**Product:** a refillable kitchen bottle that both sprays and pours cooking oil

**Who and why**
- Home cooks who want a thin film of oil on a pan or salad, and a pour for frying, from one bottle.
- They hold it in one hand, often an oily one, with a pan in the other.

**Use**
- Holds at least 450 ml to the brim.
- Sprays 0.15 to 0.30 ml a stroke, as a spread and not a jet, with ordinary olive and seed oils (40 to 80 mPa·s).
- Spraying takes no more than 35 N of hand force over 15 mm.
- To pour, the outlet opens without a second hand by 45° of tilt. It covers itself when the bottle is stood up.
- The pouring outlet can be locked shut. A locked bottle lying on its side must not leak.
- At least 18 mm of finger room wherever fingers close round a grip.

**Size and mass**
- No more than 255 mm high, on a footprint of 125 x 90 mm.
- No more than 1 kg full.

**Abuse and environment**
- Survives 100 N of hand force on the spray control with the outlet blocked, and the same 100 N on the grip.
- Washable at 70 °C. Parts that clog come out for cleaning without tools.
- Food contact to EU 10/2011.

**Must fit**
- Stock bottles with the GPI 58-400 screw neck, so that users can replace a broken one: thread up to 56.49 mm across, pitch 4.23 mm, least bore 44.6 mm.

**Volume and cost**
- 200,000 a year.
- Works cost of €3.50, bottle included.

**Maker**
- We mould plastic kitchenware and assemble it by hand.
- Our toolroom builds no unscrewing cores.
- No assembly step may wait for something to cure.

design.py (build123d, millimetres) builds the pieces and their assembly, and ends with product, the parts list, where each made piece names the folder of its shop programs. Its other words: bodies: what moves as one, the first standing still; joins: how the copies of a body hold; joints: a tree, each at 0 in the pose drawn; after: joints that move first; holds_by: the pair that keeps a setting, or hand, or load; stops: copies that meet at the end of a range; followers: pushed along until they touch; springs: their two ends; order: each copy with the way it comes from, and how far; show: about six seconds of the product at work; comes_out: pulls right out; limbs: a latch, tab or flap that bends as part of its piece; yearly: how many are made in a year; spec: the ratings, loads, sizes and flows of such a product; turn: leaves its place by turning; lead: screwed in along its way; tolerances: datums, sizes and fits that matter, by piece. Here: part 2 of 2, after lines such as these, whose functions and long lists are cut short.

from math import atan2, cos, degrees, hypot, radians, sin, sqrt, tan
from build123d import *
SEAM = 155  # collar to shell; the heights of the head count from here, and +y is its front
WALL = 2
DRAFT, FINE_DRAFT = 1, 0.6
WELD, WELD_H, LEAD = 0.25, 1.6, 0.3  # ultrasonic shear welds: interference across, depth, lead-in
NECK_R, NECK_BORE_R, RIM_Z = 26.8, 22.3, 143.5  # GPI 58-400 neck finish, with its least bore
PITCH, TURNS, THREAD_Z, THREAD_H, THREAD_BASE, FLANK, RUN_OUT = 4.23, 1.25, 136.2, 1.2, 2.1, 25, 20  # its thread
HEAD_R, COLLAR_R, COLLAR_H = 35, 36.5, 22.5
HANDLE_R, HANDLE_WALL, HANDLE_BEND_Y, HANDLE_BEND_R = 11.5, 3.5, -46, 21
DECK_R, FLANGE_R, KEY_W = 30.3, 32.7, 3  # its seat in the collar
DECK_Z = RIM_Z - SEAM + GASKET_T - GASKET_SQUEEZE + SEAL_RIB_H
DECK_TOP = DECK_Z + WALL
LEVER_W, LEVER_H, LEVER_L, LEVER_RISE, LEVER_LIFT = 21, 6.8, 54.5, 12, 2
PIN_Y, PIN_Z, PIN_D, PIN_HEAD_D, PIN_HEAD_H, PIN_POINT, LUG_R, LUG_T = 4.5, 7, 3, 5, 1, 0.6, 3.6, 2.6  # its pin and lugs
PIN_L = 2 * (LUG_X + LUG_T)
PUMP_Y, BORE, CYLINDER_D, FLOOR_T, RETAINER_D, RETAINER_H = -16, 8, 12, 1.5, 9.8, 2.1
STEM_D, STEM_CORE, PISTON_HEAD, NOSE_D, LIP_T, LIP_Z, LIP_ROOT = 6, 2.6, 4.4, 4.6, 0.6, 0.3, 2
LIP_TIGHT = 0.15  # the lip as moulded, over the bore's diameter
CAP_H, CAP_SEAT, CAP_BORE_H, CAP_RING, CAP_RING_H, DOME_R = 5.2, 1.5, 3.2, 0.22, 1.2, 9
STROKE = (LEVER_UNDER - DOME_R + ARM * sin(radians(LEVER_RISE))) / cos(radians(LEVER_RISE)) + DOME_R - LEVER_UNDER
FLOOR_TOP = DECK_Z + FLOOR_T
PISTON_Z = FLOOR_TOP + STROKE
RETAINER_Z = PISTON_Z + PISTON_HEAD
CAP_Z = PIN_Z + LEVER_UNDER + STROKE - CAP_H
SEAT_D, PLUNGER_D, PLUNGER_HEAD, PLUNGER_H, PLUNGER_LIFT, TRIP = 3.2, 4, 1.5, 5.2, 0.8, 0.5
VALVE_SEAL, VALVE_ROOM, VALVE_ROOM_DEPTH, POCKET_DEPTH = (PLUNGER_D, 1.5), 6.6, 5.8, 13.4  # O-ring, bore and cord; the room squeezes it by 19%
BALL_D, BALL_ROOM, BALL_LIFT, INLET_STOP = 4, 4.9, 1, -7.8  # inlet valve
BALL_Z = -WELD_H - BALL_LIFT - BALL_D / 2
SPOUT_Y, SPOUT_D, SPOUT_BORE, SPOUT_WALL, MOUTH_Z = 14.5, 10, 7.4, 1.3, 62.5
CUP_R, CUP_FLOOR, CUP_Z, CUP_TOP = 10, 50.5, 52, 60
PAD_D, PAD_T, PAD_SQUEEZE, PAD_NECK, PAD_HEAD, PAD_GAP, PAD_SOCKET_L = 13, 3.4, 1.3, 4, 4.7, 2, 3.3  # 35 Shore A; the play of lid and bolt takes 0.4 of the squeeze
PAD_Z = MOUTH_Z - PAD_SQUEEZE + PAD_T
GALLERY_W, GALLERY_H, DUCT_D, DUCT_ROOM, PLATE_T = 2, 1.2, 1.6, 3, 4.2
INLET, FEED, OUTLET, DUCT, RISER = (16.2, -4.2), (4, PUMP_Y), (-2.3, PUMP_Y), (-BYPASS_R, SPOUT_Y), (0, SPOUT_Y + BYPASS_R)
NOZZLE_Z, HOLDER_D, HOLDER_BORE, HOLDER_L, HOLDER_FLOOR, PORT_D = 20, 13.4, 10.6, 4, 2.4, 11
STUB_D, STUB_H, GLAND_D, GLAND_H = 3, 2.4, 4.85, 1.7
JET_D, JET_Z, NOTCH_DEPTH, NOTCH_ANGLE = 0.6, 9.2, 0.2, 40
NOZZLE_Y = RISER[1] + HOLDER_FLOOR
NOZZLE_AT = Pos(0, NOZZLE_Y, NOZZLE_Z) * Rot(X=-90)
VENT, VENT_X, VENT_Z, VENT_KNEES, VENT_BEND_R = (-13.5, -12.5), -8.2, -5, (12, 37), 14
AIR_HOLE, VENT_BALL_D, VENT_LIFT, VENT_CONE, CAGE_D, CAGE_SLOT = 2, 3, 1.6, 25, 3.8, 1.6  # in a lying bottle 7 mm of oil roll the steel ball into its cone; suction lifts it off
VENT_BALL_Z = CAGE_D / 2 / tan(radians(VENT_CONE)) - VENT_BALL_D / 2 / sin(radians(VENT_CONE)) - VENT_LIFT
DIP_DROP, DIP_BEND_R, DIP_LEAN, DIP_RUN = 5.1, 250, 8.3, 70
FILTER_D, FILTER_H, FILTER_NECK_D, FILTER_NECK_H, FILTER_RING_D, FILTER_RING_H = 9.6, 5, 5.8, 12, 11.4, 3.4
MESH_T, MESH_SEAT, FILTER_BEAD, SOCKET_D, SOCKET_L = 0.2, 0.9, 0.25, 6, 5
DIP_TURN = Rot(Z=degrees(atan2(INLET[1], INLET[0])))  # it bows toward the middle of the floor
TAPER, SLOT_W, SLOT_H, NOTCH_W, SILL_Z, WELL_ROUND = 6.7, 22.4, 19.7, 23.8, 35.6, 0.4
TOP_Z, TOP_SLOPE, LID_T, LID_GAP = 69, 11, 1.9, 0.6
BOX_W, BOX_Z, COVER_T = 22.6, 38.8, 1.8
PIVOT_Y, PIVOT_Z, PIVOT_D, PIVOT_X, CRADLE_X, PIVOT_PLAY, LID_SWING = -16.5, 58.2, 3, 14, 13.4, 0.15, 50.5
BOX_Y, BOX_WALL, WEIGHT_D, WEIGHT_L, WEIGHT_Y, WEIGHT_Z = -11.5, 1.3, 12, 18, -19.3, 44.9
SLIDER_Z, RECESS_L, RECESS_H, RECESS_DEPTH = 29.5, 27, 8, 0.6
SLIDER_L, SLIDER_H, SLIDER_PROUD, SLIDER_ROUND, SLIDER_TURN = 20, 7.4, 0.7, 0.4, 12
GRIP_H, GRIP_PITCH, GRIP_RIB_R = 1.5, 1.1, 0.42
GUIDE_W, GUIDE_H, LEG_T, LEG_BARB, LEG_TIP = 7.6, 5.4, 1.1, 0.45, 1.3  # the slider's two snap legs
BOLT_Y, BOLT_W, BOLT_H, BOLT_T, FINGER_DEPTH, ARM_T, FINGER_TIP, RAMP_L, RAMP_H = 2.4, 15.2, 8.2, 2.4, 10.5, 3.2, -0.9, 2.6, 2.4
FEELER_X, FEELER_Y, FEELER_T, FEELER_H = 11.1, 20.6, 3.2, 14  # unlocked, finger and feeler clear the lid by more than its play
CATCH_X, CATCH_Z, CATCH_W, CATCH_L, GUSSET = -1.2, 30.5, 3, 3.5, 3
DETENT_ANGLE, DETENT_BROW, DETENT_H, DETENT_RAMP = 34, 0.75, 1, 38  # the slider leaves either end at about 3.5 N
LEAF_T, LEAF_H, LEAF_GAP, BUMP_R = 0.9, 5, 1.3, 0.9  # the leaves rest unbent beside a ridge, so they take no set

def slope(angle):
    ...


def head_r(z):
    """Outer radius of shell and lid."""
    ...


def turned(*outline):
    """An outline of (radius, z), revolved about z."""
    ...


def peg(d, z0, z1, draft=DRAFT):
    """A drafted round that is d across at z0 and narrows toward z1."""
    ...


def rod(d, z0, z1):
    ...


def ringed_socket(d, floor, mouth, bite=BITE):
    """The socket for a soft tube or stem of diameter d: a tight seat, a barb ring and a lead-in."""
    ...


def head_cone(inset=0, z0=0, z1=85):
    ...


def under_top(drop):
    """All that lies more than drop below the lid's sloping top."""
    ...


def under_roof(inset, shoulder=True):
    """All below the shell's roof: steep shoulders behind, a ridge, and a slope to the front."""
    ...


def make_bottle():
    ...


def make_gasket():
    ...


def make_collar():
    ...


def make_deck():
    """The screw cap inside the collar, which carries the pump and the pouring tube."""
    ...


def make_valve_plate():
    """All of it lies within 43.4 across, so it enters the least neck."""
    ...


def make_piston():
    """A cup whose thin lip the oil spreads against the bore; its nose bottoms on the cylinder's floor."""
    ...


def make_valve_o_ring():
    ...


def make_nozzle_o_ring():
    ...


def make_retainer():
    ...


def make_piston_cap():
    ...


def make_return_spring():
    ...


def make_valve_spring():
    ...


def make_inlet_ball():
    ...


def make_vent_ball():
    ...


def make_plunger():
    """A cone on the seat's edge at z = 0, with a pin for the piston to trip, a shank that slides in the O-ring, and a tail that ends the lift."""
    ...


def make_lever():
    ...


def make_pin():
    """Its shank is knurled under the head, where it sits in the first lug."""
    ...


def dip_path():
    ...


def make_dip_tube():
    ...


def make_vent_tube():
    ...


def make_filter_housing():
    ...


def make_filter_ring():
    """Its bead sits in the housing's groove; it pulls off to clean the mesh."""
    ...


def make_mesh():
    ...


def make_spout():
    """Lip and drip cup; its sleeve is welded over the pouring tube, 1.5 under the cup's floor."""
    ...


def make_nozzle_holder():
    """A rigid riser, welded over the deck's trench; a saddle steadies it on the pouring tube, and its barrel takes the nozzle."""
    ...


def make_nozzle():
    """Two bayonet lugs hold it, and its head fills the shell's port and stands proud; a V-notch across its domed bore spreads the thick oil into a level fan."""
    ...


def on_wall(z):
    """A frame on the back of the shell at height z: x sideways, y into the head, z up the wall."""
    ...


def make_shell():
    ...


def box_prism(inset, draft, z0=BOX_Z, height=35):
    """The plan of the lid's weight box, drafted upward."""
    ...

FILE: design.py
def make_lid():
    with BuildPart() as lid:
        add(head_cone(0, BOX_Z))
        add(under_top(0), mode=Mode.INTERSECT)
        fillet(lid.faces().sort_by(Axis.Z)[-1].edges(), 0.6)
        with BuildPart(mode=Mode.SUBTRACT):  # all under the plate but the nose and the weight box
            add(head_cone(LID_T))
            add(under_top(LID_T), mode=Mode.INTERSECT)
            add(under_roof(-LID_GAP, shoulder=False))
            add(box_prism(0, -FINE_DRAFT), mode=Mode.SUBTRACT)
        with BuildPart(mode=Mode.SUBTRACT):  # pocket, with two ribs that keep the weight down
            add(head_cone(LID_T))
            add(under_top(LID_T), mode=Mode.INTERSECT)
            add(box_prism(BOX_WALL, FINE_DRAFT), mode=Mode.INTERSECT)
            with BuildSketch(Plane.XY.offset(WEIGHT_Z + WEIGHT_D / 2 + 0.1)):
                with GridLocations(8, 1, 2, 1):
                    Rectangle(0.9, 2 * HEAD_R)
            extrude(amount=20, taper=-FINE_DRAFT, mode=Mode.SUBTRACT)
        for side in (-1, 1):  # pivots
            with Locations(Pos(0, PIVOT_Y, PIVOT_Z) * Rot(Y=90 * side)):
                add(rod(5, BOX_W / 2 - 0.5, NOTCH_W / 2 + 0.2) + rod(PIVOT_D, BOX_W / 2, PIVOT_X))
        with BuildPart():  # socket for the spout plug
            with Locations((0, SPOUT_Y)):
                add(peg(PAD_HEAD + 2.2, PAD_Z + PAD_GAP, TOP_Z + 5, -DRAFT) - ringed_socket(PAD_HEAD, PAD_Z + PAD_GAP + PAD_SOCKET_L, PAD_Z + PAD_GAP, 0.24))
            add(under_top(LID_T / 2), mode=Mode.INTERSECT)
    return lid.part


def make_weight_cover():
    bottom, face = BOX_Z - COVER_T, FINGER_DEPTH - head_r(CATCH_Z) + 0.1
    with BuildPart() as cover:
        add(turned((0, bottom), (head_r(BOX_Z) - 0.7, bottom), (head_r(BOX_Z), BOX_Z), (0, BOX_Z)))
        add(box_prism(0, 0, bottom), mode=Mode.INTERSECT)
        with BuildPart():  # a tapered spigot that is shear-welded in the box and cradles the weight
            add(turned((0, BOX_Z), (head_r(BOX_Z) - LID_T + WELD / 2, BOX_Z), (head_r(BOX_Z + 2) - LID_T - 0.05, BOX_Z + 2), (0, BOX_Z + 2)))
            add(box_prism(BOX_WALL - WELD / 2, 6, height=2), mode=Mode.INTERSECT)
            with Locations(Plane.YZ * Pos(WEIGHT_Y, WEIGHT_Z)):
                Cylinder(WEIGHT_D / 2 + 0.05, WEIGHT_L + 0.4, mode=Mode.SUBTRACT)
        with BuildPart():  # the catch that the bolt holds, with a gusset above the bolt's finger
            with BuildSketch(Plane.XY.offset(CATCH_Z)):
                with Locations((CATCH_X, face + GUSSET)):
                    Rectangle(CATCH_W, CATCH_L + GUSSET, align=(Align.CENTER, Align.MAX))
            extrude(amount=bottom - CATCH_Z, taper=-DRAFT)
            with BuildSketch(Plane.YZ):
                Polygon((face, CATCH_Z), (face + 0.05, CATCH_Z + 2.5), (face + GUSSET, bottom), (0, bottom), (0, CATCH_Z), align=None)
            extrude(amount=BOX_W, both=True, mode=Mode.SUBTRACT)
    return cover.part


def make_weight():
    with BuildPart() as weight:
        Cylinder(WEIGHT_D / 2, WEIGHT_L)
    return weight.part


def make_spout_plug():
    """A soft pad on a slim neck, which gives under the 2 to 4 N of the lock's ramp; its head sits behind the ring in the lid's socket."""
    r, neck, top = PAD_HEAD / 2 + 0.05, PAD_NECK / 2, PAD_GAP + PAD_SOCKET_L
    ring = top - PAD_SOCKET_L / 2
    with BuildPart() as plug:
        add(turned((0, -PAD_T), (PAD_D / 2, -PAD_T), (PAD_D / 2, 0), (neck, 0), (neck, ring), (r, ring), (r, top - 0.4), (r - 0.4, top), (0, top)))
    return plug.part


WALL_R = head_r(SLIDER_Z) / cos(radians(TAPER))  # the shell's curve, seen along its wall


def make_slider():
    face, end = -SLIDER_PROUD, SLIDER_H / 2 - SLIDER_ROUND - 0.1
    with BuildPart() as slider:
        with BuildSketch(Plane.XZ):
            SlotOverall(SLIDER_L, SLIDER_H)
        extrude(amount=5, both=True)
        with Locations((0, WALL_R)):
            Cylinder(WALL_R + SLIDER_PROUD, 20, mode=Mode.INTERSECT)
        fillet(slider.faces().sort_by(Axis.Y)[0].edges(), SLIDER_ROUND)
        with BuildPart():  # the face sweeps up to a ribbed grip, whose ends slope away
            with BuildSketch():
                with BuildLine():
                    ramp = ThreePointArc((-7, 0.5), (-3.8, face - 0.1), (-1.6, face - GRIP_H + 0.4))
                    mirror(about=Plane.YZ)
                    Line(ramp @ 1, (1.6, face - GRIP_H + 0.4))
                    Line((-7, 0.5), (7, 0.5))
                make_face()
                with Locations((0, face - GRIP_H + GRIP_RIB_R)), GridLocations(GRIP_PITCH, 1, 3, 1):
                    Circle(GRIP_RIB_R)
            extrude(amount=SLIDER_H, both=True)
            with BuildSketch(Plane.YZ):
                Polygon((0.5, -end), (face, -end), (face - GRIP_H - 0.1, 0.4 - end), (face - GRIP_H - 0.1, end - 0.4), (face, end), (0.5, end), align=None)
            extrude(amount=SLIDER_L, both=True, mode=Mode.INTERSECT)
        with Locations((0, WALL_R)):
            Cylinder(WALL_R - RECESS_DEPTH + 0.1, 20, mode=Mode.SUBTRACT)
        with BuildSketch():  # two legs run in the wall's slot and snap behind the bolt's plate
            x, hook = GUIDE_W / 2, BOLT_Y + BOLT_T + 0.02
            Polygon((x - LEG_T, 0), (x, 0), (x, hook), (x + LEG_BARB, hook), (x + LEG_BARB, hook + 0.3), (x - 0.3, hook + LEG_TIP), (x - LEG_T + 0.1, hook + LEG_TIP), align=None)
            mirror(about=Plane.YZ)
        extrude(amount=GUIDE_H / 2, both=True)
    return slider.part


def bolt_windows():
    """One for each of the slider's legs, with room for it to bend."""
    width = LEG_T + LEG_BARB + 0.1
    with BuildPart() as body:
        with BuildSketch(Plane.XZ.offset(-BOLT_Y - BOLT_T - 0.1)):
            with GridLocations(GUIDE_W + 0.1 - width, 1, 2, 1):
                Rectangle(width, GUIDE_H + 0.1)
        extrude(amount=BOLT_Y + BOLT_T)
    return body.part


def make_bolt():
    """The slider's inner half."""
    inner, end, back, front = WALL_R - WALL, BOLT_W / 2, BOLT_Y + BOLT_T, FINGER_DEPTH + RAMP_H + 0.4
    with BuildPart() as bolt:
        with BuildSketch():  # a plate behind the wall, a finger whose ramp draws the lid shut, and the feeler's arm
            Polygon((-end, BOLT_Y + 0.8), (-GUIDE_W / 2, BOLT_Y), (GUIDE_W / 2, BOLT_Y), (end, BOLT_Y + 0.8), (end, FINGER_DEPTH),
                    (FEELER_X + FEELER_T, FEELER_Y + 1), (FEELER_X + FEELER_T, FEELER_Y + FEELER_T), (FEELER_X + 0.6, FEELER_Y + FEELER_T), (end - 2.2, front),
                    (FINGER_TIP, front), (FINGER_TIP, FINGER_DEPTH + RAMP_H), (FINGER_TIP + RAMP_L / 2, FINGER_DEPTH + RAMP_H / 3), (FINGER_TIP + RAMP_L, FINGER_DEPTH),
                    (end - ARM_T, FINGER_DEPTH + 0.3), (end - ARM_T, back), (-end, back), align=None)
        extrude(amount=BOLT_H / 2, both=True, taper=DRAFT)
        with BuildSketch():  # the feeler passes in front of the shut lid's box, and meets the side of an open one: then the slider won't lock
            with Locations((FEELER_X, FEELER_Y)):
                Rectangle(FEELER_T, FEELER_T, align=Align.MIN)
        extrude(amount=FEELER_H, taper=FINE_DRAFT)
        with BuildSketch():  # two detent leaves
            with Locations((0, WALL_R)):
                Circle(inner - LEAF_GAP)
                Circle(inner - LEAF_GAP - LEAF_T, mode=Mode.SUBTRACT)
                reach = 2 * WALL_R * slope(DETENT_ANGLE + 1)
                Polygon((0, 0), (-reach, -2 * WALL_R), (reach, -2 * WALL_R), align=None, mode=Mode.INTERSECT)
                with PolarLocations(inner - BUMP_R, 2, -90 - DETENT_ANGLE, 4 * DETENT_ANGLE):
                    Circle(BUMP_R)
        extrude(amount=LEAF_H / 2, both=True)
        add(bolt_windows(), mode=Mode.SUBTRACT)
    return bolt.part


def at(x, y, z):
    """A place in the head."""
    return [x, y, SEAM + z]


LOCK_AT = Pos(0, 0, SEAM) * Rot(Z=-SLIDER_TURN / 2) * on_wall(SLIDER_Z)

if __name__ == "__main__":
    head = Pos(0, 0, SEAM)
    pump, floor = head * Pos(0, PUMP_Y), head * Pos(0, 0, DECK_Z)
    nozzle = head * NOZZLE_AT
    dip = floor * Pos(*INLET, INLET_STOP) * DIP_TURN
    strainer = dip * Pos(dip_path() @ 1) * Rot(Y=DIP_LEAN) * Pos(0, 0, SOCKET_L - FILTER_H - FILTER_NECK_H)
    assembly = Compound(children=[
        Location() * make_bottle(),  # Bottle-1
        head * make_collar(),  # Collar-1
        head * make_deck(),  # Deck-1
        Pos(0, 0, RIM_Z - 0.1) * make_gasket(),  # Gasket-1
        floor * make_valve_plate(),  # Valve plate-1
        floor * Pos(*INLET, BALL_Z) * make_inlet_ball(),  # Inlet ball-1
        floor * Pos(*OUTLET, -WELD_H) * make_plunger(),  # Outlet plunger-1
        floor * Pos(*OUTLET, VALVE_SEAL[1] / 2 - VALVE_ROOM_DEPTH) * make_valve_o_ring(),  # Valve O-ring-1
        floor * Pos(*OUTLET, -POCKET_DEPTH) * make_valve_spring(),  # Valve spring-1
        pump * Pos(0, 0, PISTON_Z) * make_piston(),  # Piston-1
        pump * Pos(0, 0, RETAINER_Z) * make_retainer(),  # Retainer-1
        pump * Pos(0, 0, DECK_TOP) * make_return_spring(),  # Return spring-1
        pump * Pos(0, 0, CAP_Z) * make_piston_cap(),  # Piston cap-1
        head * make_nozzle_holder(),  # Nozzle holder-1
        nozzle * Pos(0, 0, GLAND_H / 2) * make_nozzle_o_ring(),  # Nozzle O-ring-1
        nozzle * make_nozzle(),  # Nozzle-1
        head * Pos(0, PIN_Y, PIN_Z) * Rot(X=-LEVER_RISE) * make_lever(),  # Lever-1
        head * Pos(PIN_L / 2, PIN_Y, PIN_Z) * Rot(Y=90) * make_pin(),  # Lever pin-1
        head * Pos(0, SPOUT_Y) * make_spout(),  # Spout-1
        head * make_vent_tube(),  # Vent tube-1
        floor * Pos(*VENT, VENT_BALL_Z) * make_vent_ball(),  # Vent ball-1
        head * make_shell(),  # Shell-1
        LOCK_AT * make_slider(),  # Slider-1
        LOCK_AT * make_bolt(),  # Lock bolt-1
        head * make_lid(),  # Lid-1
        head * make_weight_cover(),  # Weight cover-1
        head * Pos(0, WEIGHT_Y, WEIGHT_Z) * Rot(Y=90) * make_weight(),  # Counterweight-1
        head * Pos(0, SPOUT_Y, PAD_Z) * make_spout_plug(),  # Spout plug-1
        dip * make_dip_tube(),  # Dip tube-1
        strainer * make_filter_housing(),  # Filter housing-1
        strainer * Pos(0, 0, -MESH_T) * make_mesh(),  # Filter mesh-1
        strainer * Pos(0, 0, -MESH_T - MESH_SEAT) * make_filter_ring(),  # Filter ring-1
    ])

FILTER_AXIS = list((DIP_TURN * Rot(Y=DIP_LEAN)).z_axis.direction)
GREEN, NATURAL, SMOKE = "#1b3722 plastic", "#e8e6dc plastic", "#73776a plastic"
POM = "acetal (POM)"
LEAVES = {"left leaf": -1, "right leaf": 1}


def made(folder, material, finish=NATURAL, **more):
    return {"folder": folder, "material": material, "finish": finish, **more}


def leaf(name, side):
    """One of the bolt's detent leaves, which bends about its root."""
    root = side * (BOLT_W / 2 + 0.1)
    near, far = sorted((root, side * RECESS_L))
    return {"name": name, "of": "Lock bolt-1", "box": [[near, 0, -LEAF_H], [far, FINGER_DEPTH, LEAF_H]],
            "at": list((LOCK_AT * Pos(root, BOLT_Y + BOLT_T, 0)).position), "axis": list(side * LOCK_AT.z_axis.direction), "range": [0, 8]}


product = {
    "name": "Oil spray and pour bottle, 500 ml",
    "yearly": 200000,
    "pieces": {
        "Bottle": {"bought": "glass bottle 500 ml, 58-400 neck", "material": "glass", "finish": "#5f8a12 clear glass", "grams": 220},
        "Collar": made("collar", "PP", GREEN),
        "Deck": made("deck", "PP", GREEN),
        "Gasket": made("gasket", "silicone", "white rubber"),
        "Valve plate": made("valve_plate", "PP"),
        "Inlet ball": {"bought": "BALL 4", "material": "stainless steel 316"},
        "Piston": made("piston", "HDPE"),
        "Retainer": made("retainer", "PP"),
        "Return spring": made("return_spring", "stainless steel 304", "stainless steel"),
        "Piston cap": made("piston_cap", POM, "black plastic"),
        "Outlet plunger": made("plunger", "HDPE"),
        "Valve spring": made("valve_spring", "stainless steel 304", "stainless steel"),
        "Valve O-ring": {"bought": "ORING 4x1.5", "material": "rubber NBR"},  # food grade and greased, like the nozzle's
        "Nozzle holder": made("nozzle_holder", "PP"),
        "Nozzle O-ring": {"bought": "ORING 3x1.2", "material": "rubber NBR"},
        "Nozzle": made("nozzle", POM, GREEN),
        "Lever": made("lever", POM, GREEN),
        "Lever pin": made("pin", "stainless steel 304", "stainless steel"),
        "Spout": made("spout", "PP", GREEN),
        "Vent tube": made("vent_tube", "LDPE", SMOKE, flexible=True),  # tubes are drawn without the dent of their barbs
        "Vent ball": {"bought": "BALL 3", "material": "stainless steel 316"},
        "Shell": made("shell", "PP", GREEN),
        "Slider": made("slider", POM, GREEN),
        "Lock bolt": made("bolt", POM, GREEN),
        "Lid": made("lid", "PP", GREEN),
        "Weight cover": made("weight_cover", "PP", GREEN),
        "Counterweight": made("weight", "stainless steel 430", "stainless steel"),
        "Spout plug": made("spout_plug", "silicone", "white rubber"),
        "Dip tube": made("dip_tube", "LDPE", SMOKE, flexible=True),
        "Filter housing": made("filter_housing", "PP", SMOKE),
        "Filter mesh": {"bought": "woven stainless steel filter disc 9, 150 mesh", "material": "stainless steel 304", "finish": "stainless steel", "grams": 0.05},
        "Filter ring": made("filter_ring", "PP", SMOKE),
    },
    "bodies": {
        "bottle": ["Bottle-1"],
        "head": ["Collar-1", "Deck-1", "Gasket-1", "Valve plate-1", "Retainer-1", "Return spring-1", "Valve spring-1", "Valve O-ring-1", "Nozzle holder-1",
                 "Nozzle O-ring-1", "Nozzle-1", "Lever pin-1", "Spout-1", "Vent tube-1", "Shell-1", "Dip tube-1", "Filter housing-1", "Filter mesh-1", "Filter ring-1"],
        "lever": ["Lever-1"],
        "piston": ["Piston-1", "Piston cap-1"],
        "ball": ["Inlet ball-1"],
        "plunger": ["Outlet plunger-1"],
        "vent ball": ["Vent ball-1"],
        "slider": ["Slider-1", "Lock bolt-1"],
        "lid": ["Lid-1", "Weight cover-1", "Counterweight-1", "Spout plug-1"],
    },
    "joins": [
        # ultrasonic shear welds; the horn bears within 5 mm of each seam
        ["Nozzle holder-1", "Deck-1", "weld"],  # first of all, from the deck's bare underside
        ["Valve plate-1", "Deck-1", "weld"], ["Retainer-1", "Deck-1", "weld"], ["Deck-1", "Collar-1", "weld"], ["Weight cover-1", "Lid-1", "weld"],
        ["Spout-1", "Deck-1", "weld"],  # on the cup's floor, to a stop that sets the lip's height over the flange within 0.1
        # pressed over a barb or ring; the pin has a knurl
        ["Lever pin-1", "Deck-1", "press"], ["Spout plug-1", "Lid-1", "press"], ["Vent tube-1", "Deck-1", "press"], ["Vent tube-1", "Spout-1", "press"],
        ["Dip tube-1", "Valve plate-1", "press"], ["Filter housing-1", "Dip tube-1", "press"],
        ["Piston cap-1", "Piston-1", "snap"], ["Shell-1", "Deck-1", "snap"], ["Nozzle-1", "Nozzle holder-1", "snap"], ["Slider-1", "Lock bolt-1", "snap"], ["Gasket-1", "Deck-1", "snap"],
        ["Filter ring-1", "Filter housing-1", "snap"],
        ["Lid-1", "Shell-1", "snap"],  # its pivots click in and then turn freely
    ],
    "joints": [
        {"name": "unscrew", "type": "screw", "on": "bottle", "moves": "head", "at": at(0, 0, 0), "axis": [0, 0, 1], "pitch": PITCH, "range": [0, 360 * TURNS], "comes_out": True,
         "holds_by": ["Gasket-1", "Bottle-1"]},
        {"name": "lever", "type": "hinge", "on": "head", "moves": "lever", "at": at(0, PIN_Y, PIN_Z), "axis": [1, 0, 0], "range": [-LEVER_LIFT, LEVER_RISE]},
        {"name": "piston", "type": "slide", "on": "head", "moves": "piston", "at": at(0, PUMP_Y, PISTON_Z), "axis": [0, 0, -1], "range": [0, STROKE]},
        {"name": "inlet", "type": "slide", "on": "head", "moves": "ball", "at": at(*INLET, DECK_Z + BALL_Z), "axis": [0, 0, 1], "range": [0, BALL_LIFT], "holds_by": "load"},
        {"name": "outlet", "type": "slide", "on": "head", "moves": "plunger", "at": at(*OUTLET, DECK_Z - WELD_H), "axis": [0, 0, -1], "range": [0, PLUNGER_LIFT]},
        {"name": "vent", "type": "slide", "on": "head", "moves": "vent ball", "at": at(*VENT, DECK_Z + VENT_BALL_Z), "axis": [0, 0, 1], "range": [0, VENT_LIFT], "holds_by": "load"},
        # the slider follows the shell's curve, and so turns about the head's axis
        {"name": "lock", "type": "hinge", "on": "head", "moves": "slider", "at": at(0, 0, SLIDER_Z), "axis": [0, 0, 1], "range": [0, SLIDER_TURN], "holds_by": ["Lock bolt-1", "Shell-1"]},
        # no hand moves the lid: it hangs plumb like a balance while the bottle is tipped under it
        {"name": "lid", "type": "hinge", "on": "head", "moves": "lid", "at": at(0, PIVOT_Y, PIVOT_Z), "axis": [1, 0, 0], "range": [0, LID_SWING], "after": {"lock": SLIDER_TURN}, "holds_by": "load"},
    ],
    "stops": [
        {"joint": "lever", "at": -LEVER_LIFT, "between": ["Lever-1", "Shell-1"]},
        {"joint": "piston", "at": 0, "between": ["Piston-1", "Retainer-1"]},
        {"joint": "piston", "at": STROKE, "between": ["Piston-1", "Deck-1"]},  # this also ends the lever's stroke
        {"joint": "inlet", "at": 0, "between": ["Inlet ball-1", "Valve plate-1"]},
        {"joint": "inlet", "at": BALL_LIFT, "between": ["Inlet ball-1", "Deck-1"]},
        {"joint": "outlet", "at": 0, "between": ["Outlet plunger-1", "Deck-1"]},
        {"joint": "outlet", "at": PLUNGER_LIFT, "between": ["Outlet plunger-1", "Valve plate-1"]},
        {"joint": "vent", "at": 0, "between": ["Vent ball-1", "Valve plate-1"]},
        {"joint": "vent", "at": VENT_LIFT, "between": ["Vent ball-1", "Deck-1"]},
        {"joint": "lock", "at": 0, "between": ["Slider-1", "Shell-1"]},
        {"joint": "lock", "at": SLIDER_TURN, "between": ["Slider-1", "Shell-1"]},
        {"joint": "lid", "at": 0, "between": ["Spout plug-1", "Spout-1"]},  # as locked; freed, it rests 2 degrees higher on the unpressed pad
        {"joint": "lid", "at": LID_SWING, "between": ["Lid-1", "Shell-1"]},
    ],
    "followers": [
        {"joint": "piston", "between": ["Piston cap-1", "Lever-1"], "toward": -1},
        {"joint": "outlet", "between": ["Outlet plunger-1", "Piston-1"], "toward": -1},  # once primed, the oil opens it from the start of the stroke
        *({"joint": name, "between": [name, "Shell-1"], "toward": -1} for name in LEAVES),
    ],
    "limbs": [leaf(name, side) for name, side in LEAVES.items()],
    "springs": [
        {"copy": "Return spring-1", "from": ["head", at(0, PUMP_Y, DECK_TOP)], "to": ["piston", at(0, PUMP_Y, CAP_Z + CAP_SEAT)]},
        {"copy": "Valve spring-1", "from": ["head", at(*OUTLET, DECK_Z - POCKET_DEPTH)], "to": ["plunger", at(*OUTLET, DECK_Z - WELD_H - PLUNGER_H)]},
    ],
    "order": [
        {"put": ["Bottle-1"]},
        {"group": "head", "steps": [
            {"put": ["Deck-1"]},
            {"put": ["Nozzle holder-1"], "from": [0, 0, 1], "travel": 65},
            {"group": "valves", "steps": [
                {"put": ["Valve plate-1"]},
                {"put": ["Inlet ball-1", "Vent ball-1", "Valve spring-1", "Valve O-ring-1"], "from": [0, 0, 1], "travel": 15},
                {"put": ["Outlet plunger-1"], "from": [0, 0, 1], "travel": 15}]},
            {"put": ["@valves"], "from": [0, 0, -1], "travel": 20},
            {"put": ["Piston-1"], "from": [0, 0, 1], "travel": 20},
            {"put": ["Retainer-1"], "from": [0, 0, 1], "travel": 20},
            {"put": ["Return spring-1"], "from": [0, 0, 1], "travel": 25},
            {"put": ["Piston cap-1"], "from": [0, 0, 1], "travel": 10},  # the pump is tested here, before the glossy pieces go on
            {"put": ["Collar-1"], "from": [0, 0, -1], "travel": 30},
            {"put": ["Lever-1"], "from": [0, 0, 1], "travel": 50},
            {"put": ["Lever pin-1"], "from": [1, 0, 0], "travel": 50},
            {"group": "spout", "steps": [{"put": ["Spout-1"]}, {"put": ["Vent tube-1"], "from": [0, 0, -1], "travel": 8}]},
            {"put": ["@spout"], "from": [0, 0, 1], "travel": 20},
            {"put": ["Nozzle O-ring-1"], "from": [0, 1, 0], "travel": 10},
            {"group": "shell", "steps": [
                {"put": ["Shell-1"]},
                {"put": ["Slider-1"], "from": [slope(SLIDER_TURN), -1, slope(TAPER)], "travel": 10},
                {"put": ["Lock bolt-1"], "path": [[0.5, 5, -0.6], [0, 0, -45]]}]},
            {"put": ["@shell"], "from": [0, 0, 1], "travel": 75},
            {"put": ["Nozzle-1"], "turn": {"at": at(0, NOZZLE_Y, NOZZLE_Z), "axis": [0, 1, 0], "angle": 90}, "from": [0, 1, 0], "travel": 15},
            {"group": "lid", "steps": [
                {"put": ["Lid-1"]},
                {"put": ["Counterweight-1"], "from": [0, 0, -1], "travel": 15},
                {"put": ["Weight cover-1"], "from": [0, 0, -1], "travel": 10},
                {"put": ["Spout plug-1"], "from": [0, 0, -1], "travel": 35}]},
            {"put": ["@lid"], "from": [0, 0, 1], "travel": 45},
            {"put": ["Gasket-1"], "from": [0, 0, -1], "travel": 20},
            {"group": "filter", "steps": [
                {"put": ["Filter ring-1"]},
                {"put": ["Filter mesh-1"], "from": FILTER_AXIS, "travel": 6},
                {"put": ["Filter housing-1"], "from": FILTER_AXIS, "travel": 6},
                {"put": ["Dip tube-1"], "from": FILTER_AXIS, "travel": 8}]},
            {"put": ["@filter"], "from": [0, 0, -1], "travel": 20}]},
        {"put": ["@head"], "path": [[0, 0, PITCH * TURNS + 1], [0, 0, 135]], "lead": PITCH, "at": at(0, 0, 0)},
    ],
    "tolerances": {  # at their limits the lip is 0.06 to 0.24 tight in the bore, and the flange's shear weld 0.15 to 0.75 in the collar
        "Piston": {"features": [{"at": [(BORE + LIP_TIGHT) / 2, 0, LIP_Z + 0.15], "size": [-0.045, 0.045]}]},
        "Deck": {"features": [{"at": [0, PUMP_Y + BORE / 2, PISTON_Z], "size": [-0.045, 0.045]}, {"at": [0, FLANGE_R, -WALL / 4], "size": [-0.05, 0.25]}]},
        "Collar": {"features": [{"at": [0, FLANGE_R - WELD / 2, -WALL / 2], "size": [-0.25, 0.05]}]},
    },
    "spec": {
        "size": [75, 110, 230],
        "work": [{"drive": "lever", "by": "finger", "out": "piston", "travel": 4.2, "newtons": 60}],
        "loads": [{"joint": "lever", "newtons": 100}, {"on": "Collar-1", "newtons": 100, "way": [0, 0, 1], "at": at(0, PIN_Y - LEVER_L, -HANDLE_R)}, {"in": "Nozzle holder-1", "bar": 50}],
        "flows": [
            {"of": "cooking oil", "bar": 50, "in": at(0, PUMP_Y, FLOOR_TOP + 2), "out": at(0, NOZZLE_Y + JET_Z - 2, NOZZLE_Z),
             "open": {"outlet": PLUNGER_LIFT}, "shut": {"outlet": 0}, "bore": 1},  # up to the orifice
            {"of": "cooking oil", "bar": 0, "in": at(*INLET, DECK_Z + INLET_STOP - 2), "out": at(0, PUMP_Y, FLOOR_TOP + 2),
             "open": {"inlet": BALL_LIFT}, "shut": {"inlet": 0}, "bore": 1},
            {"of": "cooking oil", "bar": 0, "in": at(0, SPOUT_Y, DECK_TOP), "out": at(0, SPOUT_Y, MOUTH_Z - 3), "open": {"lock": SLIDER_TURN, "lid": LID_SWING}, "bore": 7},
            {"of": "air", "bar": 0, "in": at(0, SPOUT_Y + CUP_R - 3, CUP_Z + 2), "out": at(*VENT, DECK_Z - PLATE_T - 1), "open": {"vent": 0}, "shut": {"vent": VENT_LIFT}, "bore": 1},
        ],
    },
    "show": [
        *[{"move": {"lever": LEVER_RISE, "inlet": 0}, "seconds": 0.6},
          {"move": {"lever": 0, "inlet": BALL_LIFT}, "seconds": 0.6}] * 2,
        {"move": {"lock": SLIDER_TURN, "inlet": 0}, "seconds": 0.6},
        {"move": {"lid": LID_SWING}, "seconds": 1.2},
        {"move": {"lid": 0}, "seconds": 1},
        {"move": {"lock": 0}, "seconds": 0.6},
    ],
}
